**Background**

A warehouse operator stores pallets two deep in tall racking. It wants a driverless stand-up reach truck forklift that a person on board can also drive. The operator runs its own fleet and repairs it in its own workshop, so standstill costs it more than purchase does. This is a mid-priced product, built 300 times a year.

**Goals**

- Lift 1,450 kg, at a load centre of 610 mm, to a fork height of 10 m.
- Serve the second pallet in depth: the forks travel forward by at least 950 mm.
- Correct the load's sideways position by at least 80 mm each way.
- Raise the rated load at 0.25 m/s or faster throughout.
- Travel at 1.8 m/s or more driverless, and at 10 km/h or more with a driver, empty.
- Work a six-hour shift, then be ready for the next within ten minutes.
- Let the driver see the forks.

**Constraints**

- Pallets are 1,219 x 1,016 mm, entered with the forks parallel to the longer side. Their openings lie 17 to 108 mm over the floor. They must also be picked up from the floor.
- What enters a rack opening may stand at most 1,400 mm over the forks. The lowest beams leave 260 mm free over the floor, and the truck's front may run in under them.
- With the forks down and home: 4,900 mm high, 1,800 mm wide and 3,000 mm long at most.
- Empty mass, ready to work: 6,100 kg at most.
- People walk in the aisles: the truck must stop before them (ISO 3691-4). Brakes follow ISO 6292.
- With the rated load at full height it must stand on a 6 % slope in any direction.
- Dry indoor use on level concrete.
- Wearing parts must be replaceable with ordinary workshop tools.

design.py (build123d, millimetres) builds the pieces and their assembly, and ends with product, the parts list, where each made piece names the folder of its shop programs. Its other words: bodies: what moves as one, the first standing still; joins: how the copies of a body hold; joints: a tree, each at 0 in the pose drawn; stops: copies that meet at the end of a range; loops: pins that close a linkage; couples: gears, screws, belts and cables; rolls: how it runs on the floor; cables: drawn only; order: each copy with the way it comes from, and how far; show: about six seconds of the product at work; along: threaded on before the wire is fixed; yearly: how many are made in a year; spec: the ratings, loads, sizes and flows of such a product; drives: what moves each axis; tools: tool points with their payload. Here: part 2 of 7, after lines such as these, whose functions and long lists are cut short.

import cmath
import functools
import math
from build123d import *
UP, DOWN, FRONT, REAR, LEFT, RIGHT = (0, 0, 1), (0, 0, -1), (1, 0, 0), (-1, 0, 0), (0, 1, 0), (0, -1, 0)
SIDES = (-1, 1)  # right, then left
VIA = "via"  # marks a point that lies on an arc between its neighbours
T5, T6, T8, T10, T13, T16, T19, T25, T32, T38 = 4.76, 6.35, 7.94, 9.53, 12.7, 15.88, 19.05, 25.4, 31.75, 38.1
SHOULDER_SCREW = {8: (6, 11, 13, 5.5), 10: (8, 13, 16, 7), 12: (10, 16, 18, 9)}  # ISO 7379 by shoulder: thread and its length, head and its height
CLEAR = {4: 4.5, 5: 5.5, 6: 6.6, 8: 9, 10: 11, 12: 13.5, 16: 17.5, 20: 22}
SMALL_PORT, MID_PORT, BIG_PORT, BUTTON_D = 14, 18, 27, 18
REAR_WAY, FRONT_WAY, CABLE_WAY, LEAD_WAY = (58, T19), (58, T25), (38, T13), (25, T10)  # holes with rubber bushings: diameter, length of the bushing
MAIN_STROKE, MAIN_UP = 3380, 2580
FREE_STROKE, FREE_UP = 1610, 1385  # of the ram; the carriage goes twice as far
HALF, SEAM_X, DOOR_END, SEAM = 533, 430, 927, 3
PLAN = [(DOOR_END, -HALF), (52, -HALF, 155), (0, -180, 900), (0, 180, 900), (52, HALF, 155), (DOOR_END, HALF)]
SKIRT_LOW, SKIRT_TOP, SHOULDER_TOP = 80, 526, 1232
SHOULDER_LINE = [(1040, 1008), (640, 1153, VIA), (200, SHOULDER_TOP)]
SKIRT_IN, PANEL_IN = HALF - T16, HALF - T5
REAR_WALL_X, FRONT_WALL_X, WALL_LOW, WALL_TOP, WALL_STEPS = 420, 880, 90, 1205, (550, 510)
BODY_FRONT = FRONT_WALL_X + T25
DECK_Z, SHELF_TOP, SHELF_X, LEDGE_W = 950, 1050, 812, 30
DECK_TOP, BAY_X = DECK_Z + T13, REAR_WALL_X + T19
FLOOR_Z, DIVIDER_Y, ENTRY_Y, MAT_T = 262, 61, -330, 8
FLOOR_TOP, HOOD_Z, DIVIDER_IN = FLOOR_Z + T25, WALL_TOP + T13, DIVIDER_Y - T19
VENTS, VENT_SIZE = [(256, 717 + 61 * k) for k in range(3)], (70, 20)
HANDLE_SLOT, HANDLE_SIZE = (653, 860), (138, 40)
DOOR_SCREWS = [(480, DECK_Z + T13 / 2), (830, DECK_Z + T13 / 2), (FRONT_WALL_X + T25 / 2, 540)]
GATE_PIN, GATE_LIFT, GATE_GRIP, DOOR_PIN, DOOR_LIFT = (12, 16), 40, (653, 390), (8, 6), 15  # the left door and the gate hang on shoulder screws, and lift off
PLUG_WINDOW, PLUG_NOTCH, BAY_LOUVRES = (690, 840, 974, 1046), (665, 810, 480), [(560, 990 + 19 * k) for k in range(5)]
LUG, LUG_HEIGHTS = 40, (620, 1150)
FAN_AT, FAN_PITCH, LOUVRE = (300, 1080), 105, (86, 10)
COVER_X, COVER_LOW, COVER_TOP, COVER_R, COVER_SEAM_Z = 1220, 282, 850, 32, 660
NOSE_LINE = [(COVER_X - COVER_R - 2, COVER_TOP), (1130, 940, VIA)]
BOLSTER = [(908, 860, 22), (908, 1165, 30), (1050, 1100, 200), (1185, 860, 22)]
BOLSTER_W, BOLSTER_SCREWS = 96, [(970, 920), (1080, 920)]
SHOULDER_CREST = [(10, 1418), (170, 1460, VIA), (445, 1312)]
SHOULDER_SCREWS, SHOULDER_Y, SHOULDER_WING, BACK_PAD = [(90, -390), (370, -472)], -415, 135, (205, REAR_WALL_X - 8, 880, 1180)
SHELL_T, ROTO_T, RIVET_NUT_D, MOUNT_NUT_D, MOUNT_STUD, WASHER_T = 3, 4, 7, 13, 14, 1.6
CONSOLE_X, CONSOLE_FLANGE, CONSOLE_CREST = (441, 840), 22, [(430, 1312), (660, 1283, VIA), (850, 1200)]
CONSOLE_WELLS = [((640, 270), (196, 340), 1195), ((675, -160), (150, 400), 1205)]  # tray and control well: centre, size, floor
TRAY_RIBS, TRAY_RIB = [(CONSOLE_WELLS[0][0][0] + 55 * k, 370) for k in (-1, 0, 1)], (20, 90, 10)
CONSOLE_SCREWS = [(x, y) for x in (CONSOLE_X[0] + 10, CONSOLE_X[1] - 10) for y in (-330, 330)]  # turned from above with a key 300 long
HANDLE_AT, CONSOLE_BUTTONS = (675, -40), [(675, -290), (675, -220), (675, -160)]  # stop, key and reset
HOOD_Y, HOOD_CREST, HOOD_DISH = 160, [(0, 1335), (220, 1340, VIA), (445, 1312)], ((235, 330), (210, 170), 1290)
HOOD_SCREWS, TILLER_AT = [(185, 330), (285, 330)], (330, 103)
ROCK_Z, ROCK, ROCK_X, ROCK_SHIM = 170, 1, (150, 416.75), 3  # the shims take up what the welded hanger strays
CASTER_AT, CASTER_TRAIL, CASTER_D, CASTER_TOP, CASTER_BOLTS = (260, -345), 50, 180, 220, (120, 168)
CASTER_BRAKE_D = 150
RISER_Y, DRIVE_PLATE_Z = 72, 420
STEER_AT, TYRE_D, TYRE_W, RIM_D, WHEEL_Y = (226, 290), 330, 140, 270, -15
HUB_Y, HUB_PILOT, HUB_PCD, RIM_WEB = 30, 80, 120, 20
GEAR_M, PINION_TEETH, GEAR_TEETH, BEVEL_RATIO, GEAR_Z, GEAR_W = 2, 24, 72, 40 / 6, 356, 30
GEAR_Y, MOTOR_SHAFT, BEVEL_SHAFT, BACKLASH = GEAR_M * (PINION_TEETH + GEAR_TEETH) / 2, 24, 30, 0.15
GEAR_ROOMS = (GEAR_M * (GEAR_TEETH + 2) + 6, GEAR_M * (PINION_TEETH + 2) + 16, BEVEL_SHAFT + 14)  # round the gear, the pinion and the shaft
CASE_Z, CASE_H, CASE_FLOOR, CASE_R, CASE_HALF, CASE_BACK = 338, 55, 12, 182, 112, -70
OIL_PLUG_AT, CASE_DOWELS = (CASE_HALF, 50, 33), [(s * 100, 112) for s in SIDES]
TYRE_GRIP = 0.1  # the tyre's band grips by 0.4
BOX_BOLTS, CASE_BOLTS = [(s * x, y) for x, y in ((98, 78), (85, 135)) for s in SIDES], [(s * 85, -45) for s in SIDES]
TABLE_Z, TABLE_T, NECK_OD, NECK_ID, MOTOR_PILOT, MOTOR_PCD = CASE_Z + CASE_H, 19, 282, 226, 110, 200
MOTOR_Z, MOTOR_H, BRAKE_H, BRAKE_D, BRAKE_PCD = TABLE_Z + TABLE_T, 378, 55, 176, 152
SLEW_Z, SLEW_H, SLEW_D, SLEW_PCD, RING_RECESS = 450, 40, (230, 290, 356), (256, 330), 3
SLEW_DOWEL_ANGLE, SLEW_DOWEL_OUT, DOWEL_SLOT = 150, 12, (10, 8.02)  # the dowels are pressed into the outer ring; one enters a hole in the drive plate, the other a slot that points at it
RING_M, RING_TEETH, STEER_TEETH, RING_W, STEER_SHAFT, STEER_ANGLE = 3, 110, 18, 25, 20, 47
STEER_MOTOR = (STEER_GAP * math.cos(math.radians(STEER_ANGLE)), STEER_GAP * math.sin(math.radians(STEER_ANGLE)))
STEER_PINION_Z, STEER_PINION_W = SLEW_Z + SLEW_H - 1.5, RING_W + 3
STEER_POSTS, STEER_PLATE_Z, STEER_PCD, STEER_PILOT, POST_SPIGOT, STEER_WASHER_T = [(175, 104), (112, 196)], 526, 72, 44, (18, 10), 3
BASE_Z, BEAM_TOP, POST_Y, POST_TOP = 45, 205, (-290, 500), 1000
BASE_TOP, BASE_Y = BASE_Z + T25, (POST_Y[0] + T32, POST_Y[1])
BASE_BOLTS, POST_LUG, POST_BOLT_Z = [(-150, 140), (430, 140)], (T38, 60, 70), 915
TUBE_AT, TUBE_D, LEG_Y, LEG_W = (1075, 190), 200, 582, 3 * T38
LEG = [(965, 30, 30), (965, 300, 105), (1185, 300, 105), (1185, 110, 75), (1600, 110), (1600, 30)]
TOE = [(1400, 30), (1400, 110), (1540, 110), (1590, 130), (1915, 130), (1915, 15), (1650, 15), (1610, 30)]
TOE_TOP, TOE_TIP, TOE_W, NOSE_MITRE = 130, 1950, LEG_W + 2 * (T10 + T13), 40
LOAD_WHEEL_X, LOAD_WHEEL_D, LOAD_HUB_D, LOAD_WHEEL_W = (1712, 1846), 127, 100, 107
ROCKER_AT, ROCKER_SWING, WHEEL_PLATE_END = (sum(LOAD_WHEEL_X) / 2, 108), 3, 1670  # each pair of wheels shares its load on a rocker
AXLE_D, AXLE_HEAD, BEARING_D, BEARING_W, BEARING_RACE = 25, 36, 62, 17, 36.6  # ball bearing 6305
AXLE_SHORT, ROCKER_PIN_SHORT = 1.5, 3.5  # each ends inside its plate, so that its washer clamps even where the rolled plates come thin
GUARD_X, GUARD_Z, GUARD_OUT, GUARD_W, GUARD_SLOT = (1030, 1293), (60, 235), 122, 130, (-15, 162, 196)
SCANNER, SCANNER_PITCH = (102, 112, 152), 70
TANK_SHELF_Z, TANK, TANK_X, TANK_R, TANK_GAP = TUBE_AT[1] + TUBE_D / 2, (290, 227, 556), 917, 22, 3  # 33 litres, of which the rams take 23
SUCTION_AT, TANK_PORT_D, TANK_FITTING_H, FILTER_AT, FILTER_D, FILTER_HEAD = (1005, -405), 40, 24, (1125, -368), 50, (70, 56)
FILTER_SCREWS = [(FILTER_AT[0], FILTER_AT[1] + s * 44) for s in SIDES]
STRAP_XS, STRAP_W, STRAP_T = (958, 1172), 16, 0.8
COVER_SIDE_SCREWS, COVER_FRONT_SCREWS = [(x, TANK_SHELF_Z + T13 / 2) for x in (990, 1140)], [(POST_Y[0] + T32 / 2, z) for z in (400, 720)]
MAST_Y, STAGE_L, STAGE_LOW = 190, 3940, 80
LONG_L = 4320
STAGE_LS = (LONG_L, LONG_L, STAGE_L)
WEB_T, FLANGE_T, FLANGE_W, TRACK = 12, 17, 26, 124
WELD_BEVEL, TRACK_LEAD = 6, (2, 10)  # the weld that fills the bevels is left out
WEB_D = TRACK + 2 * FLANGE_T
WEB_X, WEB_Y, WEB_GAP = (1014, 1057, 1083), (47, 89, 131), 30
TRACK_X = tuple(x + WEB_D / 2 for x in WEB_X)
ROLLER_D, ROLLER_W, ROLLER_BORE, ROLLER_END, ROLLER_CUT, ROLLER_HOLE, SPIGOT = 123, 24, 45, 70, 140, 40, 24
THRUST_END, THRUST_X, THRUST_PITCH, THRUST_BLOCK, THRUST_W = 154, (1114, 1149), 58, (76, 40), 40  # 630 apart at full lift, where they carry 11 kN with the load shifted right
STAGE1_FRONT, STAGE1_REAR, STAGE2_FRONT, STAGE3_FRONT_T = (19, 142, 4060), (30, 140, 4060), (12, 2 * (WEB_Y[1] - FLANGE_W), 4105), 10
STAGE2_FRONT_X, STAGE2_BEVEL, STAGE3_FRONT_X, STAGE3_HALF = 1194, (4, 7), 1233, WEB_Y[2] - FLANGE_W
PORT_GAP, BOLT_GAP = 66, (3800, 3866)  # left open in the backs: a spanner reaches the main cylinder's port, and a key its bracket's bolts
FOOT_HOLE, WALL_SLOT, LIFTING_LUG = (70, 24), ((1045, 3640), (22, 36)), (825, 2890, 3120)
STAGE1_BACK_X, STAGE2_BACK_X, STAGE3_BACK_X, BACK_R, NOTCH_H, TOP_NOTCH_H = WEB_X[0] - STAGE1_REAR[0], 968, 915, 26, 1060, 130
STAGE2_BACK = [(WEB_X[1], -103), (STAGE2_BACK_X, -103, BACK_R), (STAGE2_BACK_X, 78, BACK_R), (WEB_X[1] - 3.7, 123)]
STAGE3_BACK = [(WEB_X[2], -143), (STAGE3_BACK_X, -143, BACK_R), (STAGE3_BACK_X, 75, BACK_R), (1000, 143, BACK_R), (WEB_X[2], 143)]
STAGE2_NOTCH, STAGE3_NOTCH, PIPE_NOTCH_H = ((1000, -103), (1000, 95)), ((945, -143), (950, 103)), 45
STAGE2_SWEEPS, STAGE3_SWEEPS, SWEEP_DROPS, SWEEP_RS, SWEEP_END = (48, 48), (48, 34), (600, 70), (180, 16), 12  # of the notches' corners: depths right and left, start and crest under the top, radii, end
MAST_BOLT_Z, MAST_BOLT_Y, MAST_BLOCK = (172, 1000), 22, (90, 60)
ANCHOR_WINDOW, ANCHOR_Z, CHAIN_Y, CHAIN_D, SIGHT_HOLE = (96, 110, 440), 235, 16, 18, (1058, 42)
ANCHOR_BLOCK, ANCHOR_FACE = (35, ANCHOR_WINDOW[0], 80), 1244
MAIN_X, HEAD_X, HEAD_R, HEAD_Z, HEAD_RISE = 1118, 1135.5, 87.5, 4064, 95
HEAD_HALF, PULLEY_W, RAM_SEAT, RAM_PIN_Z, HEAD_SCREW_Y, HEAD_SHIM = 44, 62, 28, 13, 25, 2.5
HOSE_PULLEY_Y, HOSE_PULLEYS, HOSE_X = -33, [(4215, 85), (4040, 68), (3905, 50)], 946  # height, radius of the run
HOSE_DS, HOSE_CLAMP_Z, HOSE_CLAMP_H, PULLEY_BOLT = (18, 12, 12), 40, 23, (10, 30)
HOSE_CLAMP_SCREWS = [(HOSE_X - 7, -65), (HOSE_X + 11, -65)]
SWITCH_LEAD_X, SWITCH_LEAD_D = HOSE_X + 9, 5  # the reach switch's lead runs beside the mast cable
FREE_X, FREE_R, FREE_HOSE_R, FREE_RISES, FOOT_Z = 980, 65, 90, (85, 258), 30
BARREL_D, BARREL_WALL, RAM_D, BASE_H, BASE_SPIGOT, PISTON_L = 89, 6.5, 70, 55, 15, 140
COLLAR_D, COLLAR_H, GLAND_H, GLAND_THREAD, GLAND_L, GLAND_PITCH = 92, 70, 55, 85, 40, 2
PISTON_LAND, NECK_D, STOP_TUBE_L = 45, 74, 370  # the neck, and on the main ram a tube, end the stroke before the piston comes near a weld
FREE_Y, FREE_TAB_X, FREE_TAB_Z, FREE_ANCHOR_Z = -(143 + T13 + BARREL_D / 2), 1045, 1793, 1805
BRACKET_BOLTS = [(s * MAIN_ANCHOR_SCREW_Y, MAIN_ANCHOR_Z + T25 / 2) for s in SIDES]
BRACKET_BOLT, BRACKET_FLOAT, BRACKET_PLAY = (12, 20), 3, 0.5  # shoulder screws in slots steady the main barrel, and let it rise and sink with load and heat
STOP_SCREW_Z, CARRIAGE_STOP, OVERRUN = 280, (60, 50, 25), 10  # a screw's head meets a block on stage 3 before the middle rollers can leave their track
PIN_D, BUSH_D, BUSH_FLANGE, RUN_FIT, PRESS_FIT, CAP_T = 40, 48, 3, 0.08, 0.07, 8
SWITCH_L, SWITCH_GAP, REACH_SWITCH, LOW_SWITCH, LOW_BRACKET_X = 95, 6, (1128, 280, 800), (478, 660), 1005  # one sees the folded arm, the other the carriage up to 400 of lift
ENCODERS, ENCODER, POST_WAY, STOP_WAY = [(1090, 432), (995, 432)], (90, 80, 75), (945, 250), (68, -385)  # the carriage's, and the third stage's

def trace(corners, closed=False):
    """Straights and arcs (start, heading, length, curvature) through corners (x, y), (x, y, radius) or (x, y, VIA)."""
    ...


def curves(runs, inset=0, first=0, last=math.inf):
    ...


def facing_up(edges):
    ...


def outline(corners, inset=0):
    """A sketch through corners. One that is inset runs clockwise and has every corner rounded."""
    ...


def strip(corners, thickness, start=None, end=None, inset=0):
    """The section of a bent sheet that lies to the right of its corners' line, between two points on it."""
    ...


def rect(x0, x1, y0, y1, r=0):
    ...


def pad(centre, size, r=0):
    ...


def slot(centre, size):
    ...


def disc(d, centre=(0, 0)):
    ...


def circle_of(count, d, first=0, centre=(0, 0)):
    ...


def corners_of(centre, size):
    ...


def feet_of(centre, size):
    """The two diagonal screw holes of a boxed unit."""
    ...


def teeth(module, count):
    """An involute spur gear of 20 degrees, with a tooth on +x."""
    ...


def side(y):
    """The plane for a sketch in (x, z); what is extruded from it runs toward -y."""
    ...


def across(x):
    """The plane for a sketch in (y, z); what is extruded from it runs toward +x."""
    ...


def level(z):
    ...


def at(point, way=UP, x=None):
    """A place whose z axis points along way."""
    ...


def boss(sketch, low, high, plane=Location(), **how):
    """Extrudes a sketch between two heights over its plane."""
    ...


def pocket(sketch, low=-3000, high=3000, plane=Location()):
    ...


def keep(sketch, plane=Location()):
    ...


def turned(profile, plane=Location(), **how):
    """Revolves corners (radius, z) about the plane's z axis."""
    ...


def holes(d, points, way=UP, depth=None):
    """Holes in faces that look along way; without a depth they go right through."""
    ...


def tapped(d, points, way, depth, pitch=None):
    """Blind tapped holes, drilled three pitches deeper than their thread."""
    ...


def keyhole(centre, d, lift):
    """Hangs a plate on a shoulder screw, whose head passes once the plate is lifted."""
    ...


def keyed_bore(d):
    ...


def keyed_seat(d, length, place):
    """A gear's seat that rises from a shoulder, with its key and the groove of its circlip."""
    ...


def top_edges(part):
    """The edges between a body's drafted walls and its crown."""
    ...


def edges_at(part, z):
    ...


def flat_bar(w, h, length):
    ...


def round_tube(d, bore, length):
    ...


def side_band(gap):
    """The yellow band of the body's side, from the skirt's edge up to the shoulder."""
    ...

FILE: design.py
def motor_door_screws():
    return [(at((REAR_WALL_X - LUG / 2, HALF, z), LEFT), at((0, DIVIDER_Y + LUG / 2, z), REAR))[k] for k in (0, 1) for z in LUG_HEIGHTS]


def fan_screws():
    return corners_of(FAN_AT, (FAN_PITCH, FAN_PITCH))


def make_motor_door():
    with BuildPart() as p:
        boss(strip(PLAN, T5, (0, DIVIDER_IN), (SEAM_X, HALF)), 400, SHOULDER_TOP + 10)
        keep(side_band(1.5), side(0))
        for centre in VENTS:
            pocket(slot(centre, VENT_SIZE), -20, 20, side(HALF))
        for k in range(-2, 3):
            pocket(slot((FAN_AT[0], FAN_AT[1] + 19 * k), LOUVRE), -20, 20, side(HALF))
        for place in motor_door_screws():
            pocket(disc(CLEAR[6]), -20, 20, place)
        holes(CLEAR[5], [(x, HALF, z) for x, z in fan_screws()], LEFT, 20)
    return p.part


def side_door():
    boss(side_band(1.5), 0, T5)
    keep(rect(SEAM_X + SEAM, DOOR_END, 0, 1300))
    pocket(slot(HANDLE_SLOT, HANDLE_SIZE))


def make_battery_door():
    with BuildPart() as p:
        side_door()
        holes(CLEAR[6], DOOR_SCREWS)
    return p.part


def make_plug_door():  # a hand pulls the battery's plug through its window; it is lifted off for charging
    with BuildPart() as p:
        side_door()
        pocket(rect(*PLUG_WINDOW, 15))
        for centre in BAY_LOUVRES:
            pocket(slot(centre, LOUVRE))
        for centre in DOOR_SCREWS:
            keyhole(centre, DOOR_PIN[0], DOOR_LIFT)
    return p.part


TANK_COVER = [(COVER_X, BASE_Y[0]), (COVER_X, -HALF, COVER_R + 11), (DOOR_END + SEAM, -HALF)]


def make_tank_cover():
    with BuildPart() as p:
        boss(strip(TANK_COVER, T5), COVER_LOW, SHOULDER_TOP)
        nose = [(COVER_X - COVER_R - 13, COVER_TOP + 10), NOSE_LINE[1]]
        keep(outline([(200, 0), (1300, 0), (1300, COVER_TOP + 10), *nose, *SHOULDER_LINE]), side(0))
        pocket(disc(TUBE_D + 6, TUBE_AT), -20, 20, side(-HALF))
        pocket(rect(COVER_R + 20 - HALF, 0, COVER_SEAM_Z, COVER_SEAM_Z + SEAM), -20, 20, across(COVER_X))
        holes(CLEAR[6], [(x, -HALF, z) for x, z in COVER_SIDE_SCREWS], RIGHT, 20)
        holes(CLEAR[5], [(x, -HALF, z) for x, z in BOLSTER_SCREWS], RIGHT, 20)
        holes(CLEAR[6], [(COVER_X, y, z) for y, z in COVER_FRONT_SCREWS], FRONT, 20)
    return p.part


def crown(crest, skin):
    """Keeps what lies skin or more below an arc in the side view."""
    (arc,) = curves(trace(crest), skin)
    a, b = arc @ 0, arc @ 1
    below = facing_up([arc, Edge.make_line(b, (b.X, 1000)), Edge.make_line((b.X, 1000), (a.X, 1000)), Edge.make_line((a.X, 1000), a)])
    boss(below, -600, 600, side(0), mode=Mode.INTERSECT)


def well(centre, size, floor, skin):
    """The room of a drafted recess with rounded floor, grown by skin."""
    with BuildPart() as p:
        grown = skin + 12
        boss(pad((0, 0), (size[0] + 2 * grown, size[1] + 2 * grown), 35 + grown), 0, 140 + skin, taper=5)
        fillet(edges_at(p.part, 140 + skin), 12 + skin)
    return at((*centre, floor + 140), DOWN) * p.part


def sink(p, recess, skin):
    """Sinks a recess into a crown and rounds its mouth."""
    add(recess, mode=Mode.SUBTRACT)
    box = recess.bounding_box()
    within = [e for e in top_edges(p.part) if box.min.X < e.center().X < box.max.X and box.min.Y < e.center().Y < box.max.Y and e.center().Z > box.min.Z + 16]
    fillet(within, 10 - skin)


@functools.cache
def tray_rib(skin):
    w, length, h = TRAY_RIB
    with BuildPart() as p:
        boss(slot((0, 0), (w - 1.8 * skin, length - 1.8 * skin)), 0, h, taper=15)
        fillet(edges_at(p.part, h), 4 - skin)
    return p.part


def console_body(skin):
    """The console as a solid, skin under its outside."""
    recesses, rib = [well(*w, skin) for w in CONSOLE_WELLS], tray_rib(skin)
    foot, edge = SHELF_TOP + SHELL_T - skin, CONSOLE_FLANGE + skin
    with BuildPart() as p:
        boss(rect(CONSOLE_X[0] + edge, CONSOLE_X[1] - edge, -PANEL_IN + edge - 8, PANEL_IN - edge + 8, 65 - skin), foot, 1330, taper=4)
        crown(CONSOLE_CREST, skin)
        fillet(top_edges(p.part), 28 - skin)
        for recess in recesses:
            sink(p, recess, skin)
        for centre in TRAY_RIBS:
            add(Pos(*centre, CONSOLE_WELLS[0][2] - skin) * rib)
        boss(rect(CONSOLE_X[0] - 10 * skin, CONSOLE_X[1] + 10 * skin, 2 - PANEL_IN - 10 * skin, PANEL_IN - 2 + 10 * skin), SHELF_TOP - 10 * skin, foot)
        fillet([e for e in edges_at(p.part, foot) if CONSOLE_X[0] + 5 < e.center().X < CONSOLE_X[1] - 5 and abs(e.center().Y) < PANEL_IN - 5], 4 + skin)
    return p.part


def handle_screws():
    return [(HANDLE_AT[0] + s * 40, HANDLE_AT[1]) for s in SIDES]


def make_console():
    outer, inner = console_body(0), console_body(SHELL_T)
    with BuildPart() as p:
        add(outer)
        add(inner, mode=Mode.SUBTRACT)
        holes(CLEAR[6], [(*q, SHELF_TOP + SHELL_T) for q in CONSOLE_SCREWS], UP, 5)
        for d, points in ((CLEAR[6], handle_screws()), (14, [HANDLE_AT]), (BUTTON_D + 0.5, CONSOLE_BUTTONS)):
            holes(d, [(*q, CONSOLE_WELLS[1][2]) for q in points], UP, 5)
    return p.part


def rear_corner(s, inset, y, x, r):
    """Clockwise corners of the plan's rear corner on side s, cut off at y and x."""
    lean = (PLAN[1][0] - PLAN[2][0]) / (PLAN[2][1] - PLAN[1][1])
    rear = lambda v: inset + lean * (abs(v) + PLAN[2][1])
    corners = [(rear(y), s * abs(y), r), (rear(HALF - inset), s * (HALF - inset), PLAN[1][2] - inset), (x, s * (HALF - inset), r), (x, s * abs(y), r)]
    return corners[::s]


@functools.cache
def hood_body(skin):
    """The hood as a solid, skin under its outside; the inner one runs on below the rim."""
    recess, below = well(*HOOD_DISH, skin), 5 * skin
    with BuildPart() as p:
        boss(outline(rear_corner(1, 14, HOOD_Y, BAY_X - 4, 50), skin - below * math.tan(math.radians(4))), HOOD_Z + 1 - below, 1360, taper=4)
        crown(HOOD_CREST, skin)
        fillet(top_edges(p.part), 32 - skin)
        sink(p, recess, skin)
    return p.part


def make_hood():
    outer, inner = hood_body(0), hood_body(SHELL_T)
    with BuildPart() as p:
        add(outer)
        add(inner, mode=Mode.SUBTRACT)
        holes(CLEAR[6], [(*q, HOOD_DISH[2]) for q in HOOD_SCREWS], UP, 5)
    return p.part


def make_hood_spacer():
    return round_tube(16, 8, HOOD_DISH[2] - SHELL_T - HOOD_Z)


@functools.cache
def shoulder_body(skin):
    """The hump that wraps the driver's back, as a solid."""
    _, *outside = rear_corner(-1, 7, ENTRY_Y - 2, BAY_X - 4, 48)
    inside = [(SHOULDER_WING - 2, ENTRY_Y - 2, 48), (SHOULDER_WING - 2, SHOULDER_Y - 2, 30), (BAY_X - 4, SHOULDER_Y - 2, 48)]
    with BuildPart() as p:
        boss(outline(inside + outside, skin), WALL_TOP + skin, 1500, taper=2)
        crown(SHOULDER_CREST, skin)
        fillet(top_edges(p.part), 34 - skin)
        fillet(edges_at(p.part, WALL_TOP + skin), 9 - skin)
    return p.part


def make_shoulder():
    outer, inner = shoulder_body(0), shoulder_body(ROTO_T)
    with BuildPart() as p:
        add(outer)
        add(inner, mode=Mode.SUBTRACT)
        holes(RIVET_NUT_D, [(*q, WALL_TOP) for q in SHOULDER_SCREWS], DOWN, 8)
    return p.part


@functools.cache
def bolster_body(skin):
    """The grey bolster that carries the console's line on over the tank, as a solid."""
    with BuildPart() as p:
        boss(outline(BOLSTER, skin), BOLSTER_W / 2, BOLSTER_W - skin, taper=2)
        fillet(edges_at(p.part, BOLSTER_W - skin), 14 - skin)
        mirror(about=Plane.XY.offset(BOLSTER_W / 2))
    return p.part


def make_bolster():
    outer, inner = bolster_body(0), bolster_body(ROTO_T)
    with BuildPart() as p:
        add(outer)
        add(inner, mode=Mode.SUBTRACT)
        holes(RIVET_NUT_D, [(*q, BOLSTER_W) for q in BOLSTER_SCREWS], UP, 8)
    return p.part


def make_back_pad():
    with BuildPart() as p:
        boss(rect(*BACK_PAD, 30), 0, 20)
    return p.part


@functools.cache
def tank_body(skin):
    with BuildPart() as p:
        boss(pad((0, 0), (TANK[0] - 2 * skin, TANK[1] - 2 * skin)), skin, TANK[2] - skin)
        fillet(p.edges(), TANK_R - skin)
    return p.part


TANK_AT = Pos(TANK_X + TANK[0] / 2, POST_Y[0] - TANK_GAP - TANK[1] / 2, TANK_SHELF_Z + T13)


def make_tank():
    outer, inner = tank_body(0), tank_body(ROTO_T)
    with BuildPart() as p:
        add(outer)
        add(inner, mode=Mode.SUBTRACT)
        for d, points in ((TANK_PORT_D, [SUCTION_AT]), (FILTER_D, [FILTER_AT]), (RIVET_NUT_D, FILTER_SCREWS)):
            holes(d, [(x - TANK_AT.position.X, y - TANK_AT.position.Y, TANK[2]) for x, y in points], UP, 8)
    return p.part


def make_tank_strap():
    w, t = TANK[1] / 2, STRAP_T
    with BuildPart() as p:
        boss(outline([(-w - t, -T13 - t, t), (w + t, -T13 - t, t), (w + t, TANK[2] + t, TANK_R + t), (-w - t, TANK[2] + t, TANK_R + t)]), -STRAP_W / 2, STRAP_W / 2)
        boss(pad((35, TANK[2] + 6), (28, 12), 3), -STRAP_W / 2, STRAP_W / 2)
        pocket(outline([(-w, -T13), (w, -T13), (w, TANK[2], TANK_R), (-w, TANK[2], TANK_R)]))
    return p.part


# ---------------------------------------------------------------- undercarriage, drive unit and caster
def steer_points(points):
    return [(STEER_AT[0] + x, STEER_AT[1] + y) for x, y in points]


def slewing_dowels():
    return circle_of(2, SLEW_PCD[1], SLEW_DOWEL_ANGLE)


def dowel_slot():
    return Pos(*steer_points(slewing_dowels())[1]) * Rot(0, 0, SLEW_DOWEL_ANGLE) * slot((0, 0), DOWEL_SLOT)


DOWEL_SLOT_FLOOR = T25 - SLEW_DOWEL_OUT - 1


def make_drive_plate():
    with BuildPart() as p:
        boss(outline([(47, RISER_Y, 20), (ROCK_X[1], RISER_Y), (ROCK_X[1], 504, 10), (47, 504, 175)]), 0, T25)
        holes(SLEW_D[1], [STEER_AT])
        holes(10, steer_points(circle_of(6, SLEW_PCD[1])))
        holes(DOWEL_SLOT[1], steer_points(slewing_dowels())[:1])
        pocket(dowel_slot(), DOWEL_SLOT_FLOOR, T25)
        holes(POST_SPIGOT[0], steer_points(STEER_POSTS))
    return p.part


def make_riser():
    with BuildPart() as p:
        boss(outline([(ROCK_X[0], CASTER_TOP), (ROCK_X[1], CASTER_TOP), (ROCK_X[1], DRIVE_PLATE_Z), (80, DRIVE_PLATE_Z), (80, 340)]), 0, T25)
    return p.part


def caster_bolts():
    return corners_of(CASTER_AT, CASTER_BOLTS)


def make_caster_arm():
    with BuildPart() as p:
        boss(outline([(ROCK_X[0], RISER_Y), (ROCK_X[0], -452, 30), (350, -452, 30), (ROCK_X[1], -200), (ROCK_X[1], RISER_Y)]), 0, T25)
        holes(12, caster_bolts())
    return p.part


def make_rock_lug():
    with BuildPart() as p:
        boss(outline([(-65, CASTER_TOP), (-42, ROCK_Z - 44, 36), (42, ROCK_Z - 44, 36), (65, CASTER_TOP)]), 0, T32)
        holes(BUSH_D, [(0, ROCK_Z)])
    return p.part


ROCK_SHAFT_L = BAY_X - (ROCK_X[0] - BUSH_FLANGE - 0.25 - T19) + 0.2


def make_rock_shaft():
    r = (PIN_D - RUN_FIT) / 2
    with BuildPart() as p:
        turned([(0, -4), (28, -4), (28, 0), (r, 0), (r, ROCK_SHAFT_L - 1), (r - 1, ROCK_SHAFT_L), (0, ROCK_SHAFT_L)])
        tapped(10, [(0, 0, ROCK_SHAFT_L)], UP, 21)
    return p.part


def make_caster_plate():
    with BuildPart() as p:
        boss(pad((0, 0), (150, 198), 12), CASTER_TOP - 12, CASTER_TOP)
        boss(disc(30), CASTER_TOP - 40, CASTER_TOP - 12)
        boss(disc(38), CASTER_TOP - 46, CASTER_TOP - 40)
        holes(CLEAR[12], [(*q, CASTER_TOP) for q in corners_of((0, 0), CASTER_BOLTS)])
    return p.part


def make_caster_yoke():
    with BuildPart() as p:
        boss(disc(120), CASTER_TOP - 34, CASTER_TOP - 12.1)
        boss(outline([(55, 187), (-55, 187), (-CASTER_TRAIL - 36, 56, 28), (-CASTER_TRAIL + 30, 56, 28)]), -22, 22, side(0))
        pocket(disc(30.1), CASTER_TOP - 41, CASTER_TOP)
        pocket(disc(38.2), CASTER_TOP - 46.2, CASTER_TOP - 39.9)
        holes(CASTER_BRAKE_D, [(-CASTER_TRAIL, 0, CASTER_D / 2)], LEFT)
    return p.part


def make_caster_brake():  # between the twin wheels
    return round_tube(CASTER_BRAKE_D, 30.1, 44)


def make_rock_shim():
    return round_tube(56, PIN_D + 0.2, ROCK_SHIM)


def make_caster_wheels():
    r = CASTER_D / 2
    half = [(15, 22.1), (30, 22.1), (30, 24), (r, 24, 6), (r, 68, 6), (r - 22, 68), (r - 26, 60), (26, 60), (24, 68)]
    with BuildPart() as p:
        turned([(0, -68), *[(q[0], -q[1], *q[2:]) for q in half[::-1]], *half, (0, 68)])
    return p.part


def make_drive_tyre():
    r, w = TYRE_D / 2, TYRE_W / 2
    with BuildPart() as p:
        turned([(RIM_D / 2, -w), (r - 6, -w), (r, -w + 8), (r, w - 8), (r - 6, w), (RIM_D / 2, w)])
    return p.part


def make_drive_rim():
    r, w, face = (RIM_D + TYRE_GRIP) / 2, TYRE_W / 2, HUB_Y - WHEEL_Y
    with BuildPart() as p:
        turned([(HUB_PILOT / 2, face - RIM_WEB), (r - 18, face - RIM_WEB), (r - 14, -w), (r - 1.5, -w), (r, 1.5 - w), (r, w - 1.5), (r - 1.5, w), (r - 14, w), (r - 16, face), (HUB_PILOT / 2, face)])
        holes(CLEAR[12], circle_of(5, HUB_PCD, 18))
    return p.part


def make_bevel_case():
    axle = at((0, 0, TYRE_D / 2), LEFT)
    with BuildPart() as p:
        turned([(0, 57), (104, 57, 8), (104, 118, 20), (50, 140), (50, 150), (0, 150)], axle)
        boss(pad((0, GEAR_Y + 2), (100, 76), 30), TYRE_D / 2 + 50, CASE_Z - 16)
        boss(rect(-CASE_HALF, CASE_HALF, 58, 149, 14), CASE_Z - 16, CASE_Z)
        turned([(0, 50), (30.05, 50), (30.05, 69.9), (90.1, 69.9), (90.1, 84), (20.05, 100), (20.05, 142), (0, 142)], axle, mode=Mode.SUBTRACT)
        pocket(disc(BEVEL_SHAFT + 0.1, (0, GEAR_Y)), 225, CASE_Z)
        pocket(disc(40.1, (0, GEAR_Y)), 289.9, 310.1)
        holes(CLEAR[12], [(*q, CASE_Z) for q in BOX_BOLTS], UP, 17)
        holes(10, [(*q, CASE_Z) for q in CASE_DOWELS], UP, 17)
    return p.part


def make_bevel_output():
    with BuildPart() as p:
        turned([(0, HUB_Y - 12), (HUB_PILOT / 2 - 0.03, HUB_Y - 12), (HUB_PILOT / 2 - 0.03, HUB_Y), (75, HUB_Y), (75, 52), (30, 52), (30, 70), (90, 70), (90, 80), (20, 96), (20, 141.9), (0, 141.9)])
        holes(12, [(*q, HUB_Y) for q in circle_of(5, HUB_PCD, 18)], DOWN, 23)
    return p.part


def make_bevel_input():
    with BuildPart() as p:
        keyed_seat(BEVEL_SHAFT, GEAR_W, level(GEAR_Z))
        turned([(0, 228), (11, 228), (14, 258), (15, 258), (15, 290), (20, 290), (20, 310), (15, 310), (15, CASE_Z + 1), (19, CASE_Z + 1), (19, GEAR_Z), (0, GEAR_Z)])
    return p.part


def case_outline():
    y = math.sqrt(CASE_R**2 - CASE_HALF**2)
    return outline([(-CASE_HALF, CASE_BACK, 25), (CASE_HALF, CASE_BACK, 25), (CASE_HALF, y), (0, CASE_R, VIA), (-CASE_HALF, y)])


def make_gear_case():  # the gears dip in oil, which stands up to the plug; its two joint faces are closed with flange sealant
    with BuildPart() as p:
        boss(case_outline(), 0, CASE_H)
        pocket(disc(GEAR_ROOMS[0], (0, GEAR_Y)), CASE_FLOOR, CASE_H)
        pocket(disc(GEAR_ROOMS[1]), CASE_FLOOR, CASE_H)
        holes(GEAR_ROOMS[2], [(0, GEAR_Y)])
        holes(CLEAR[12], BOX_BOLTS + CASE_BOLTS)
        holes(10, CASE_DOWELS)
        holes(12, [OIL_PLUG_AT], FRONT, 12)
        holes(10.3, [OIL_PLUG_AT], FRONT, 56)
    return p.part


def make_turntable():
    top = SLEW_Z - TABLE_Z
    with BuildPart() as p:
        turned([(MOTOR_PILOT / 2, 0), (CASE_R, 0), (CASE_R, TABLE_T), (NECK_OD / 2, TABLE_T), (NECK_OD / 2, top - 1), (NECK_OD / 2 - 1, top), (NECK_ID / 2, top), (NECK_ID / 2, TABLE_T), (MOTOR_PILOT / 2, TABLE_T)])
        tapped(12, BOX_BOLTS[:2], DOWN, 17)
        holes(12, BOX_BOLTS[2:] + CASE_BOLTS)
        holes(10, CASE_DOWELS)
        holes(8, circle_of(4, MOTOR_PCD, 45))
        tapped(10, [(*q, top) for q in circle_of(6, SLEW_PCD[0])], UP, 24)
    return p.part


def make_motor_pinion():
    with BuildPart() as p:
        boss(teeth(GEAR_M, PINION_TEETH), 0, GEAR_W)
        keyed_bore(MOTOR_SHAFT)
    return p.part


def make_drive_gear():
    with BuildPart() as p:
        boss(teeth(GEAR_M, GEAR_TEETH), 0, GEAR_W)
        keyed_bore(BEVEL_SHAFT)
    return p.part


def make_ring_gear():
    with BuildPart() as p:
        boss(teeth(RING_M, RING_TEETH), 0, RING_RECESS + RING_W)
        holes(SLEW_D[0], [(0, 0)])
        pocket(disc(SLEW_D[1] + 0.1), 0, RING_RECESS)  # centres it on the bearing's inner ring
        holes(CLEAR[10], circle_of(6, SLEW_PCD[0]))
    return p.part


def make_steer_pinion():
    with BuildPart() as p:
        boss(teeth(RING_M, STEER_TEETH), 0, STEER_PINION_W)
        keyed_bore(STEER_SHAFT)
    return p.part


def make_slewing_inner():
    a, b = SLEW_D[0] / 2, SLEW_D[1] / 2
    with BuildPart() as p:
        turned([(a, 0), (b, 0), (b, 12), (b + 6, 18), (b, 24), (b, SLEW_H), (a, SLEW_H)])
        holes(CLEAR[10], circle_of(6, SLEW_PCD[0]))
    return p.part


def make_slewing_outer():
    a, b, low = SLEW_D[1] / 2 + 0.08, SLEW_D[2] / 2, DRIVE_PLATE_Z + T25 - SLEW_Z
    with BuildPart() as p:
        turned([(a, low), (b, low), (b, low + SLEW_H), (a, low + SLEW_H), (a, 24), (a + 6, 18), (a, 12)])
        holes(CLEAR[10], circle_of(6, SLEW_PCD[1]))
        holes(8, slewing_dowels())
        holes(18, [(*q, low + SLEW_H) for q in circle_of(6, SLEW_PCD[1])], UP, 11)
    return p.part


MOTOR_STUDS = [(-38 + 38 * k, -104, MOTOR_H - 30) for k in range(3)]

def make_traction_motor():
    with BuildPart() as p:
        turned([(0, -4), (MOTOR_PILOT / 2 - 0.03, -4), (MOTOR_PILOT / 2 - 0.03, 0), (110, 0), (110, 15), (87, 15), (87, MOTOR_H - 60), (92, MOTOR_H - 60), (92, MOTOR_H, 6), (0, MOTOR_H)])
        for q in circle_of(4, 180):
            boss(disc(9, q), 15, MOTOR_H - 60)
        boss(rect(-58, 58, -98, -60, 5), MOTOR_H - 55, MOTOR_H - 5)
        for q in MOTOR_STUDS:
            boss(disc(14), -8, 6, at(q, RIGHT))
        for a in range(-30, 211, 20):
            pocket(rect(84, 95, -7, 7), MOTOR_H - 48, MOTOR_H - 14, Rot(0, 0, a))
        pocket(disc(100.6), 60, 290)
        holes(30.1, [(0, 0)])
        holes(CLEAR[8], circle_of(4, MOTOR_PCD, 45), UP, 16)
        holes(8, [(*q, MOTOR_H) for q in circle_of(3, BRAKE_PCD, 90)], UP, 20)
    return p.part


def make_traction_rotor():
    with BuildPart() as p:
        low, top = GEAR_Z + GEAR_W - MOTOR_Z, MOTOR_H + BRAKE_H
        keyed_seat(MOTOR_SHAFT, GEAR_W, at((0, 0, low), DOWN))
        turned([(0, low), (15, low), (15, 60.1), (50, 60.1), (50, 289.9), (15, 289.9), (15, top), (6, top), (6, top + 20), (0, top + 20)])
    return p.part


def make_brake():
    with BuildPart() as p:
        r = BRAKE_D / 2
        turned([(15.5, 0), (r, 0), (r, 9), (r - 20, 9), (r - 20, 16), (r, 16), (r, 24), (r - 2, 24), (r - 2, 26), (r, 26), (r, BRAKE_H, 3), (15.5, BRAKE_H)])
        holes(CLEAR[8], circle_of(3, BRAKE_PCD, 90))
        holes(4, [(*q, BRAKE_H) for q in circle_of(2, 70)], UP, 12)
    return p.part


def make_motor_encoder():
    with BuildPart() as p:
        boss(slot((0, 0), (84, 30)), 0, 3)
        boss(disc(56), 0, 30)
        pocket(disc(31), 0, 1)
        pocket(disc(12.2), 0, 22)
        holes(CLEAR[4], circle_of(2, 70))
    return p.part


def make_steer_post():
    r, spigot, top = POST_SPIGOT[0] / 2 - 0.015, POST_SPIGOT[1], STEER_PLATE_Z - DRIVE_PLATE_Z - T25
    with BuildPart() as p:
        turned([(6.5, -spigot), (r - 0.5, -spigot), (r, 0.5 - spigot), (r, 0), (15, 0), (15, top), (r, top), (r, top + spigot - 0.5), (r - 0.5, top + spigot), (6.5, top + spigot)])
    return p.part


def steer_screws():
    return circle_of(4, STEER_PCD, STEER_ANGLE + 45, STEER_MOTOR)


def make_steer_plate():
    with BuildPart() as p:
        boss(outline([(189, 84, 10), (189, 160, 20), (135, 211, 10), (94, 211, 10), (78, 140, 30), (122, 84, 20)]), 0, T13)
        holes(STEER_PILOT, [STEER_MOTOR])
        holes(POST_SPIGOT[0], STEER_POSTS)
        holes(CLEAR[6], steer_screws())
    return p.part


def make_steer_motor():
    with BuildPart() as p:
        turned([(10.05, -6), (STEER_PILOT / 2 - 0.02, -6), (STEER_PILOT / 2 - 0.02, 0), (45, 0), (45, 95, 4), (41, 95), (41, 110), (44, 110), (44, 290, 8), (28, 290), (28, 320), (0, 320), (0, 60.1), (16.1, 60.1), (16.1, 19.9), (10.05, 19.9)])
        holes(6, circle_of(4, STEER_PCD, STEER_ANGLE + 45), DOWN, 16)
    return p.part


def make_steer_output():
    with BuildPart() as p:
        low = STEER_PINION_Z + STEER_PINION_W - STEER_PLATE_Z - T13
        keyed_seat(STEER_SHAFT, STEER_PINION_W, at((0, 0, low), DOWN))
        turned([(0, low), (14, low), (14, -6.5), (10, -6.5), (10, 20), (16, 20), (16, 60), (0, 60)])
    return p.part


# ---------------------------------------------------------------- base frame and outriggers
def encoder_screws():
    return [q for centre in ENCODERS for q in feet_of(centre, ENCODER)]


def make_base_plate():
    with BuildPart() as p:
        gap = BODY_FRONT + T25  # open under the hoses' return bends
        boss(outline([(BODY_FRONT, BASE_Y[0]), (1130, BASE_Y[0]), (1100, -205, 20), (gap, -205, 20), (gap, 130, 40), (1008, 130, 15), (1008, 92, 15), (1200, 92, 25), (1200, 290, 25), (1150, 340, 30), (1150, BASE_Y[1]),
                      (BODY_FRONT, BASE_Y[1])]), 0, T25)
        holes(30.5, [(MAIN_X, MAST_Y)])
        holes(6, encoder_screws())
    return p.part


def make_cross_beam():
    with BuildPart() as p:
        boss(rect(*BASE_Y, BASE_TOP, BEAM_TOP), 0, T25)
        holes(CLEAR[20], BASE_BOLTS)
        holes(CLEAR[16], [(MAST_Y + s * MAST_BOLT_Y, MAST_BOLT_Z[0]) for s in SIDES])
    return p.part


def mast_block(length):
    with BuildPart() as p:
        boss(pad((0, 0), MAST_BLOCK), 0, length)
        holes(CLEAR[16], [(s * MAST_BOLT_Y, 0) for s in SIDES])
    return p.part


def make_lower_mast_block():
    return mast_block(STAGE1_BACK_X - BODY_FRONT - T25)


def make_upper_mast_block():
    return mast_block(STAGE1_BACK_X - BODY_FRONT)


def make_right_post():
    with BuildPart() as p:
        boss(outline([(BODY_FRONT, BASE_Z), (COVER_X - T5, BASE_Z, 20), (COVER_X - T5, COVER_TOP - 10), (1100, COVER_TOP, 60), (1000, POST_TOP, 30), (BODY_FRONT, POST_TOP)]), 0, T32)
        tapped(6, [(COVER_X - T5, z, T32 / 2) for _, z in COVER_FRONT_SCREWS], FRONT, 14)
    return p.part


def make_left_post():
    with BuildPart() as p:
        boss(outline([(BODY_FRONT, BASE_Z), (1190, BASE_Z, 20), (1190, 300, 60), (LOW_BRACKET_X, 560, 150), (LOW_BRACKET_X, POST_TOP, 50), (BODY_FRONT, POST_TOP)]), 0, T25)
        holes(CABLE_WAY[0], [POST_WAY])
    return p.part


def make_switch_bracket():
    y, z = LOW_SWITCH
    with BuildPart() as p:
        boss(rect(y - 18, POST_Y[1] + T25, z - 20, z + 20, 4), 0, T10)
        holes(BUTTON_D + 0.5, [LOW_SWITCH])
    return p.part


def make_brace():
    with BuildPart() as p:
        boss(outline([(1040, LEG[1][1]), (1120, LEG[1][1]), (975, POST_TOP - 20, 25), (915, POST_TOP - 20), (915, 880)]), 0, T19)
    return p.part


def make_brace_block():
    return flat_bar(40, 60, LEG_Y + T38 - POST_Y[1] - T25)


def make_post_lug():
    with BuildPart() as p:
        boss(pad((0, 0), POST_LUG[1:]), 0, POST_LUG[0])
        holes(CLEAR[20], [(0, 0)])
    return p.part


def make_right_cross_tube():
    return round_tube(TUBE_D, TUBE_D - 32, LEG_Y + POST_Y[0])


def make_left_cross_tube():
    return round_tube(TUBE_D, TUBE_D - 32, LEG_Y - POST_Y[1] - T25)


def make_tank_shelf():
    with BuildPart() as p:
        rear, front, inner = DOOR_END + SEAM, TANK_X + TANK[0], POST_Y[0] - TANK_GAP
        boss(outline([(rear, POST_Y[0]), (rear, -PANEL_IN), (front, -PANEL_IN, 40), (front, POST_Y[0])]), 0, T13)
        for x in STRAP_XS:
            for low, high in ((inner, 0), (-HALF, inner - TANK[1])):
                pocket(rect(x - STRAP_W / 2 - 3, x + STRAP_W / 2 + 3, low, high))
        tapped(6, [(x, -PANEL_IN, T13 / 2) for x, _ in COVER_SIDE_SCREWS], RIGHT, 14)
    return p.part


def make_leg_plate():
    with BuildPart() as p:
        boss(outline(LEG), 0, T38)
    return p.part


def make_wheel_plate():  # packs the cheek out from the leg, to make room for the rocker
    with BuildPart() as p:
        boss(outline(TOE), 0, T10)
        keep(rect(0, WHEEL_PLATE_END, 0, 2 * TOE_TOP))
    return p.part


def make_rocker_plate():
    (x, z), (rear, front), low = ROCKER_AT, LOAD_WHEEL_X, LOAD_WHEEL_D / 2 - 28
    with BuildPart() as p:
        boss(outline([(rear - 28, low, 28), (front + 28, low, 28), (front + 28, z - 26, 18), (x + 14, z + 19, 20), (x - 14, z + 19, 20), (rear - 28, z - 26, 18)]), 0, T8)
        holes(AXLE_D + 0.25, [ROCKER_AT, *[(q, LOAD_WHEEL_D / 2) for q in LOAD_WHEEL_X]])
    return p.part


def make_toe_cheek():
    """The axles' heads stand in its window, whose upper edge ends the rocker's swing."""
    span, drop, swing = LOAD_WHEEL_X[1] - LOAD_WHEEL_X[0], ROCKER_AT[1] - LOAD_WHEEL_D / 2, math.radians(ROCKER_SWING)
    window = AXLE_HEAD + span * math.sin(swing) + 2 * drop * (1 - math.cos(swing)) + 0.1
    with BuildPart() as p:
        boss(outline(TOE), 0, T13)
        pocket(slot((ROCKER_AT[0], LOAD_WHEEL_D / 2), (span + window + 8, window)))
        holes(AXLE_D + 0.25, [ROCKER_AT])
        holes(14, [(x, 70) for x in (1430, 1460, 1530, 1560)])  # plug welds
    return p.part


NOSE_L = TOE_TIP - TOE[4][0]
NOSE_CUT = NOSE_L * math.tan(math.radians(NOSE_MITRE))


def make_toe_top():
    w = TOE_W / 2
    with BuildPart() as p:
        boss(outline([(TOE[3][0], -w), (TOE[4][0], -w), (TOE_TIP, NOSE_CUT - w), (TOE_TIP, w - NOSE_CUT), (TOE[4][0], w), (TOE[3][0], w)]), 0, T10)
        for x in LOAD_WHEEL_X:
            pocket(pad((x, 0), (LOAD_WHEEL_D - 3, LEG_W), 10))
    return p.part


def make_toe_nose():
    w = TOE_W / 2
    with BuildPart() as p:
        boss(outline([(-NOSE_L / 2, -w), (NOSE_L / 2, NOSE_CUT - w), (NOSE_L / 2, w - NOSE_CUT), (-NOSE_L / 2, w)]), -(TOE_TOP - TOE[5][1]) / 2, (TOE_TOP - TOE[5][1]) / 2, side(0))
    return p.part


def make_load_hub():
    w, r, seat = LOAD_WHEEL_W / 2, (LOAD_HUB_D + TYRE_GRIP) / 2, BEARING_D / 2 - 0.01  # N7
    half = [(seat - 4, w - BEARING_W), (seat, w - BEARING_W), (seat, w - 0.6), (seat + 0.6, w), (r - 1, w), (r, w - 1)]
    with BuildPart() as p:
        turned([*half, *[(a, -b) for a, b in half[::-1]]])
    return p.part


def make_load_tyre():
    w, r = LOAD_WHEEL_W / 2, LOAD_WHEEL_D / 2
    with BuildPart() as p:
        turned([(LOAD_HUB_D / 2, -w), (r, -w, 3), (r, w, 3), (LOAD_HUB_D / 2, w)])
    return p.part


def make_bearing_inner():
    return round_tube(BEARING_RACE, AXLE_D, BEARING_W)


def make_bearing_outer():
    return round_tube(BEARING_D, BEARING_RACE + 0.1, BEARING_W)


def make_bearing_sleeve():
    return round_tube(32, 26, LOAD_WHEEL_W - 2 * BEARING_W)


def make_wheel_spacer():
    with BuildPart() as p:
        boss(disc(35), 0, T5)
        holes(AXLE_D + 0.3, [(0, 0)])
    return p.part


AXLE_L = LOAD_WHEEL_W + 2 * (T5 + T8)


def headed_pin(length):
    r = AXLE_D / 2 - 0.01
    with BuildPart() as p:
        turned([(0, -6), (AXLE_HEAD / 2 - 1, -6), (AXLE_HEAD / 2, -5), (AXLE_HEAD / 2, 0), (r, 0), (r, length - 1), (r - 1, length), (0, length)])
        tapped(8, [(0, 0, length)], UP, 19)
    return p.part


def make_wheel_axle():
    return headed_pin(AXLE_L - AXLE_SHORT)


def make_rocker_pin():
    return headed_pin(TOE_W - ROCKER_PIN_SHORT)


def make_axle_washer():
    with BuildPart() as p:
        boss(disc(AXLE_HEAD), 0, T5)
        holes(CLEAR[8], [(0, 0)])
    return p.part


SCANNER_GUARD = [(GUARD_OUT, GUARD_Z[0]), (0, GUARD_Z[0], 14), (0, GUARD_Z[1], 14), (GUARD_OUT, GUARD_Z[1])]
SCANNER_OUT = GUARD_OUT - SCANNER[0] / 2


def make_scanner_guard():
    """The scanner stands in it with its beam 179 over the floor and 40 over the toes; on the left the beam crosses the truck's lane through the slot."""
    with BuildPart() as p:
        boss(strip(SCANNER_GUARD, T5), -GUARD_W / 2, GUARD_W / 2)
        pocket(rect(*GUARD_SLOT[1:], GUARD_SLOT[0], GUARD_W, 10), -1, T5 + 1, across(0))
        holes(CLEAR[6], [(SCANNER_OUT, GUARD_Z[0], s * SCANNER_PITCH / 2) for s in SIDES], RIGHT, 10)
    return p.part


# ---------------------------------------------------------------- mast
# Column rollers (stage, x, z, way) and thrust rollers; way 1 faces away from the mast's centre.
# The second stage has two pairs for the third: the lower one guides it while the mast is closed.
ROLLER_SEATS = [(0, 1, LONG_L, 1), (1, 0, 0, -1), (1, 2, STAGE_L, 1), (2, 1, 0, -1), (1, 2, LONG_L, 1)]  # stage, the stage that it runs in, the end that it is set back from, way
COLUMN_ROLLERS = [(k, TRACK_X[other], end - way * ROLLER_END, way) for k, other, end, way in ROLLER_SEATS]
THRUST_ROLLERS = [(k, THRUST_X[min(k, other)], end - way * THRUST_END, way) for k, other, end, way in ROLLER_SEATS]


def lead_in(thickness, top, plane):
    """Tapers the top of a track, for the rollers that enter it."""
    (step, length), t = TRACK_LEAD, thickness / 2
    keep(outline([(-t, 0), (t, 0), (t, top - length), (t - step, top), (step - t, top), (-t, top - length)]), plane)


def mast_web(stage):
    with BuildPart() as p:
        boss(pad((0, 0), (WEB_D, WEB_T)), 0, STAGE_LS[stage])
        holes(ROLLER_HOLE, [(x - TRACK_X[stage], 0, z) for k, x, z, _ in COLUMN_ROLLERS if k == stage], LEFT)
        holes(8, [(x - TRACK_X[stage] + s * THRUST_PITCH / 2, 0, z) for k, x, z, _ in THRUST_ROLLERS if k == stage for s in SIDES], LEFT)
        if stage == 0:
            holes(50, [(SIGHT_HOLE[0] - TRACK_X[0], 0, SIGHT_HOLE[1])], LEFT)  # shows the lift cylinder's port
        if stage == 1:
            holes(14, [(MAIN_X - TRACK_X[1], 0, HEAD_Z + RAM_PIN_Z)], LEFT)  # lets the ram's pin through
        if stage == 2:
            lead_in(WEB_T, STAGE_L, across(0))
    return p.part


def make_stage_1_web():
    return mast_web(0)


def make_stage_2_web():
    return mast_web(1)


def make_stage_3_web():
    return mast_web(2)


def flange(length):
    """A track; its bevelled edge, toward -y, is welded to the web."""
    t, w, b = FLANGE_T / 2, FLANGE_W / 2, WELD_BEVEL
    with BuildPart() as p:
        boss(outline([(b - t, -w), (t - b, -w), (t, b - w), (t, w), (-t, w), (-t, b - w)]), 0, length)
        lead_in(FLANGE_T, length, side(0))
    return p.part


def make_flange():
    return flange(STAGE_L)


def make_short_flange():
    return flange(STAGE_L - ROLLER_CUT)


def make_long_flange():
    return flange(LONG_L)


def make_middle_flange():
    return flange(LONG_L - ROLLER_CUT)


def make_stage_1_front():
    with BuildPart() as p:
        boss(pad((0, 0), STAGE1_FRONT[:2]), 0, STAGE1_FRONT[2])
        holes(FOOT_HOLE[1], [(0, 0, FOOT_HOLE[0])], FRONT)
    return p.part


def bracket_slots():
    """For the bracket bolts' heads and for their shoulders: size, and x of the floor."""
    (d, length), front = BRACKET_BOLT, STAGE1_REAR[0] / 2
    return [((w + BRACKET_PLAY, w + 2 * BRACKET_FLOAT), floor) for w, floor in ((SHOULDER_SCREW[d][2] + 1, front - length + BRACKET_PLAY), (d, front))]


def make_stage_1_back():
    with BuildPart() as p:
        boss(pad((0, 0), STAGE1_REAR[:2]), PORT_GAP, STAGE1_REAR[2])
        holes(16, [(0, s * MAST_BOLT_Y, z - BASE_TOP) for s in SIDES for z in MAST_BOLT_Z], FRONT)
        for centre in BRACKET_BOLTS:
            for size, floor in bracket_slots():
                pocket(slot(centre, size), -STAGE1_REAR[0] / 2, floor, across(0))
    return p.part


def make_stage_2_front():
    """Its rear edges are bevelled for the weld, and clear the first stage's rollers."""
    (t, w, length), (deep, wide) = STAGE2_FRONT, STAGE2_BEVEL
    with BuildPart() as p:
        boss(outline([(0, wide - w / 2), (deep, -w / 2), (t, -w / 2), (t, w / 2), (deep, w / 2), (0, w / 2 - wide)]), 0, length)
        holes(CLEAR[10], [(0, s * HEAD_SCREW_Y, HEAD_Z + T38 / 2) for s in SIDES], FRONT)
    return p.part


def back_notch(back, ends, sweeps):
    """Clears the mast blocks. Its top lies where the raised stage is bent most, so each edge sweeps into it, in the flat of its wall."""
    pocket(strip(back, T8 + 2, *ends, -1), 0, NOTCH_H)
    for end, depth, rear, front in zip(ends, sweeps, back[1:3], (back[0], back[3])):
        wall = Vector(front[:2]) - Vector(rear[:2])
        corner = outline([(0, -SWEEP_DROPS[0]), (depth, -SWEEP_DROPS[1], SWEEP_RS[0]), (SWEEP_END, 0, SWEEP_RS[1]), (0, 0)])
        pocket(corner, -12, 12, at((*end, NOTCH_H), tuple(wall.cross(Vector(UP))), tuple(wall)))


def make_stage_2_back():
    with BuildPart() as p:
        boss(strip(STAGE2_BACK, T8), 0, BOLT_GAP[0])
        back_notch(STAGE2_BACK, STAGE2_NOTCH, STAGE2_SWEEPS)
    return p.part


def make_stage_2_top():
    with BuildPart() as p:
        boss(strip(STAGE2_BACK, T8), BOLT_GAP[1], LONG_L)
        holes(CLEAR[10], [(STAGE2_BACK_X, s * HEAD_SCREW_Y, HEAD_Z + T38 / 2) for s in SIDES], REAR, 12)
        holes(8, [(STAGE2_BACK_X, HOSE_PULLEY_Y, z) for z, _ in HOSE_PULLEYS], REAR, 12)
    return p.part


def make_stage_3_front():
    return flat_bar(STAGE3_FRONT_T, 2 * STAGE3_HALF, STAGE_L - ANCHOR_WINDOW[2])


def make_stage_3_foot():
    """Ties the two beams where the back is open, and carries the chains' anchor block in its window."""
    w, low, top = ANCHOR_WINDOW
    with BuildPart() as p:
        boss(rect(-STAGE3_HALF, STAGE3_HALF, 0, top), 0, T25)
        pocket(rect(-w / 2, w / 2, low, top + 20, 14))
    return p.part


def make_lifting_lug():
    x, low, top = LIFTING_LUG
    with BuildPart() as p:
        boss(outline([(STAGE3_BACK_X, low), (STAGE3_BACK_X, top), (x, top, 40), (x, low + 40, 40)]), 0, T16)
        holes(30, [(x + 40, top - 45)])
    return p.part


def free_tab_screws():
    return corners_of((FREE_TAB_X, FREE_TAB_Z), (20, 60))


def make_stage_3_back():
    with BuildPart() as p:
        boss(strip(STAGE3_BACK, T8), 0, STAGE_L)
        back_notch(STAGE3_BACK, STAGE3_NOTCH, STAGE3_SWEEPS)
        pocket(strip(STAGE3_BACK, T8 + 2, STAGE3_NOTCH[0], (1030, 143), -1), 0, PIPE_NOTCH_H)  # clears the lift pipe
        pocket(strip(STAGE3_BACK, T8 + 2, (1030, -143), (1030, 143), -1), STAGE_L - TOP_NOTCH_H, STAGE_L)
        holes(6, [(x, STAGE3_BACK[0][1], z) for x, z in free_tab_screws()], RIGHT, 12)
        pocket(slot(*WALL_SLOT), -12, 12, side(STAGE3_BACK[0][1]))
    return p.part


CHAIN_X = (HEAD_X - HEAD_R, HEAD_X + HEAD_R)


def make_anchor_block():
    t, w, h = ANCHOR_BLOCK
    with BuildPart() as p:
        boss(rect(ANCHOR_FACE - t, ANCHOR_FACE, -w / 2, w / 2), 0, h)
        holes(CLEAR[16], [(CHAIN_X[1], s * CHAIN_Y) for s in SIDES])
    return p.part


def make_hose_shelf():
    with BuildPart() as p:
        boss(rect(HOSE_X - 14, HOSE_X + 18, STAGE3_BACK[0][1] + T8, -57), 0, T8)
        pocket(rect(HOSE_X - 20, HOSE_X + 13, HOSE_PULLEY_Y - HOSE_PULLEYS[0][1] - 11, -75))
        holes(6, HOSE_CLAMP_SCREWS)
    return p.part


def make_hose_clamp():
    with BuildPart() as p:
        boss(rect(HOSE_X - 14, HOSE_X + 18, -131, -57, 3), 0, HOSE_CLAMP_H)
        for (_, r), d, count in zip(HOSE_PULLEYS, HOSE_DS, (1, 2, 1)):
            pocket(slot((HOSE_X, HOSE_PULLEY_Y - r), (count * d, d)) if count > 1 else disc(d, (HOSE_X, HOSE_PULLEY_Y - r)))
        holes(SWITCH_LEAD_D, [(SWITCH_LEAD_X, HOSE_PULLEY_Y - HOSE_PULLEYS[2][1])])
        holes(CLEAR[6], HOSE_CLAMP_SCREWS)
    return p.part


def make_cylinder_foot():
    with BuildPart() as p:
        boss(outline([(STAGE3_NOTCH[0][0], STAGE3_BACK[0][1]), (FREE_X - 44, FREE_Y - 42, 30), (FREE_X + 44, FREE_Y - 42, 40), (WEB_X[2], FREE_Y + 15, 10), (WEB_X[2], STAGE3_BACK[0][1])]), 0, T25)
        holes(30.5, [(FREE_X, FREE_Y)])
    return p.part


def make_roller_stud():
    r, top, spigot = ROLLER_BORE / 2 + 0.01, 3 + ROLLER_W - 0.5, ROLLER_HOLE / 2 - 0.25
    with BuildPart() as p:
        turned([(0, -10), (spigot - 2, -10), (spigot, -8), (spigot, 0), (28, 0), (28, 3), (r, 3), (r, top - 1), (r - 1, top), (0, top)])
    return p.part


def track_roller(d, bore, width):
    """A sealed roller; its inner and its turning outer ring are one piece here."""
    with BuildPart() as p:
        turned([(bore / 2, 0), (bore / 2 + 8, 0), (bore / 2 + 8, 1), (d / 2 - 12, 1), (d / 2 - 12, 0), (d / 2, 0, 2), (d / 2, width, 2), (d / 2 - 12, width), (d / 2 - 12, width - 1), (bore / 2 + 8, width - 1), (bore / 2 + 8, width), (bore / 2, width)])
    return p.part


def make_column_roller():
    return track_roller(ROLLER_D, ROLLER_BORE, ROLLER_W)


def make_thrust_roller():
    with BuildPart() as p:
        boss(pad((0, 0), THRUST_BLOCK, 4), 0, 23)
        boss(disc(29, (0, WEB_GAP - 0.2 - 14.5)), -THRUST_W / 2, THRUST_W / 2, across(0))
        holes(CLEAR[8], [(s * THRUST_PITCH / 2, 0) for s in SIDES])
        holes(14, [(s * THRUST_PITCH / 2, 0, 23) for s in SIDES], UP, 9)
    return p.part


def make_carriage_stop():
    return flat_bar(*CARRIAGE_STOP)


# ---------------------------------------------------------------- lift cylinders, chain heads and pulleys
BORE = BARREL_D - 2 * BARREL_WALL


def barrel_length(stroke):
    return BASE_SPIGOT + PISTON_L + stroke - (COLLAR_H - GLAND_L)


def gland_z(stroke):
    """The gland's seat, over the cylinder's foot."""
    return BASE_H + barrel_length(stroke) + COLLAR_H


RAM_LOW = BASE_H + BASE_SPIGOT + PISTON_L
MAIN_ROOM = MAIN_STROKE + STOP_TUBE_L
MAIN_RAM_L = STAGE_LOW + HEAD_Z + RAM_SEAT - BASE_TOP - RAM_LOW
FREE_RAM_L = gland_z(FREE_STROKE) + GLAND_H + 15 + RAM_SEAT - RAM_LOW


def make_main_barrel():
    return round_tube(BARREL_D, BORE, barrel_length(MAIN_ROOM))


def make_free_barrel():
    return round_tube(BARREL_D, BORE, barrel_length(FREE_STROKE))
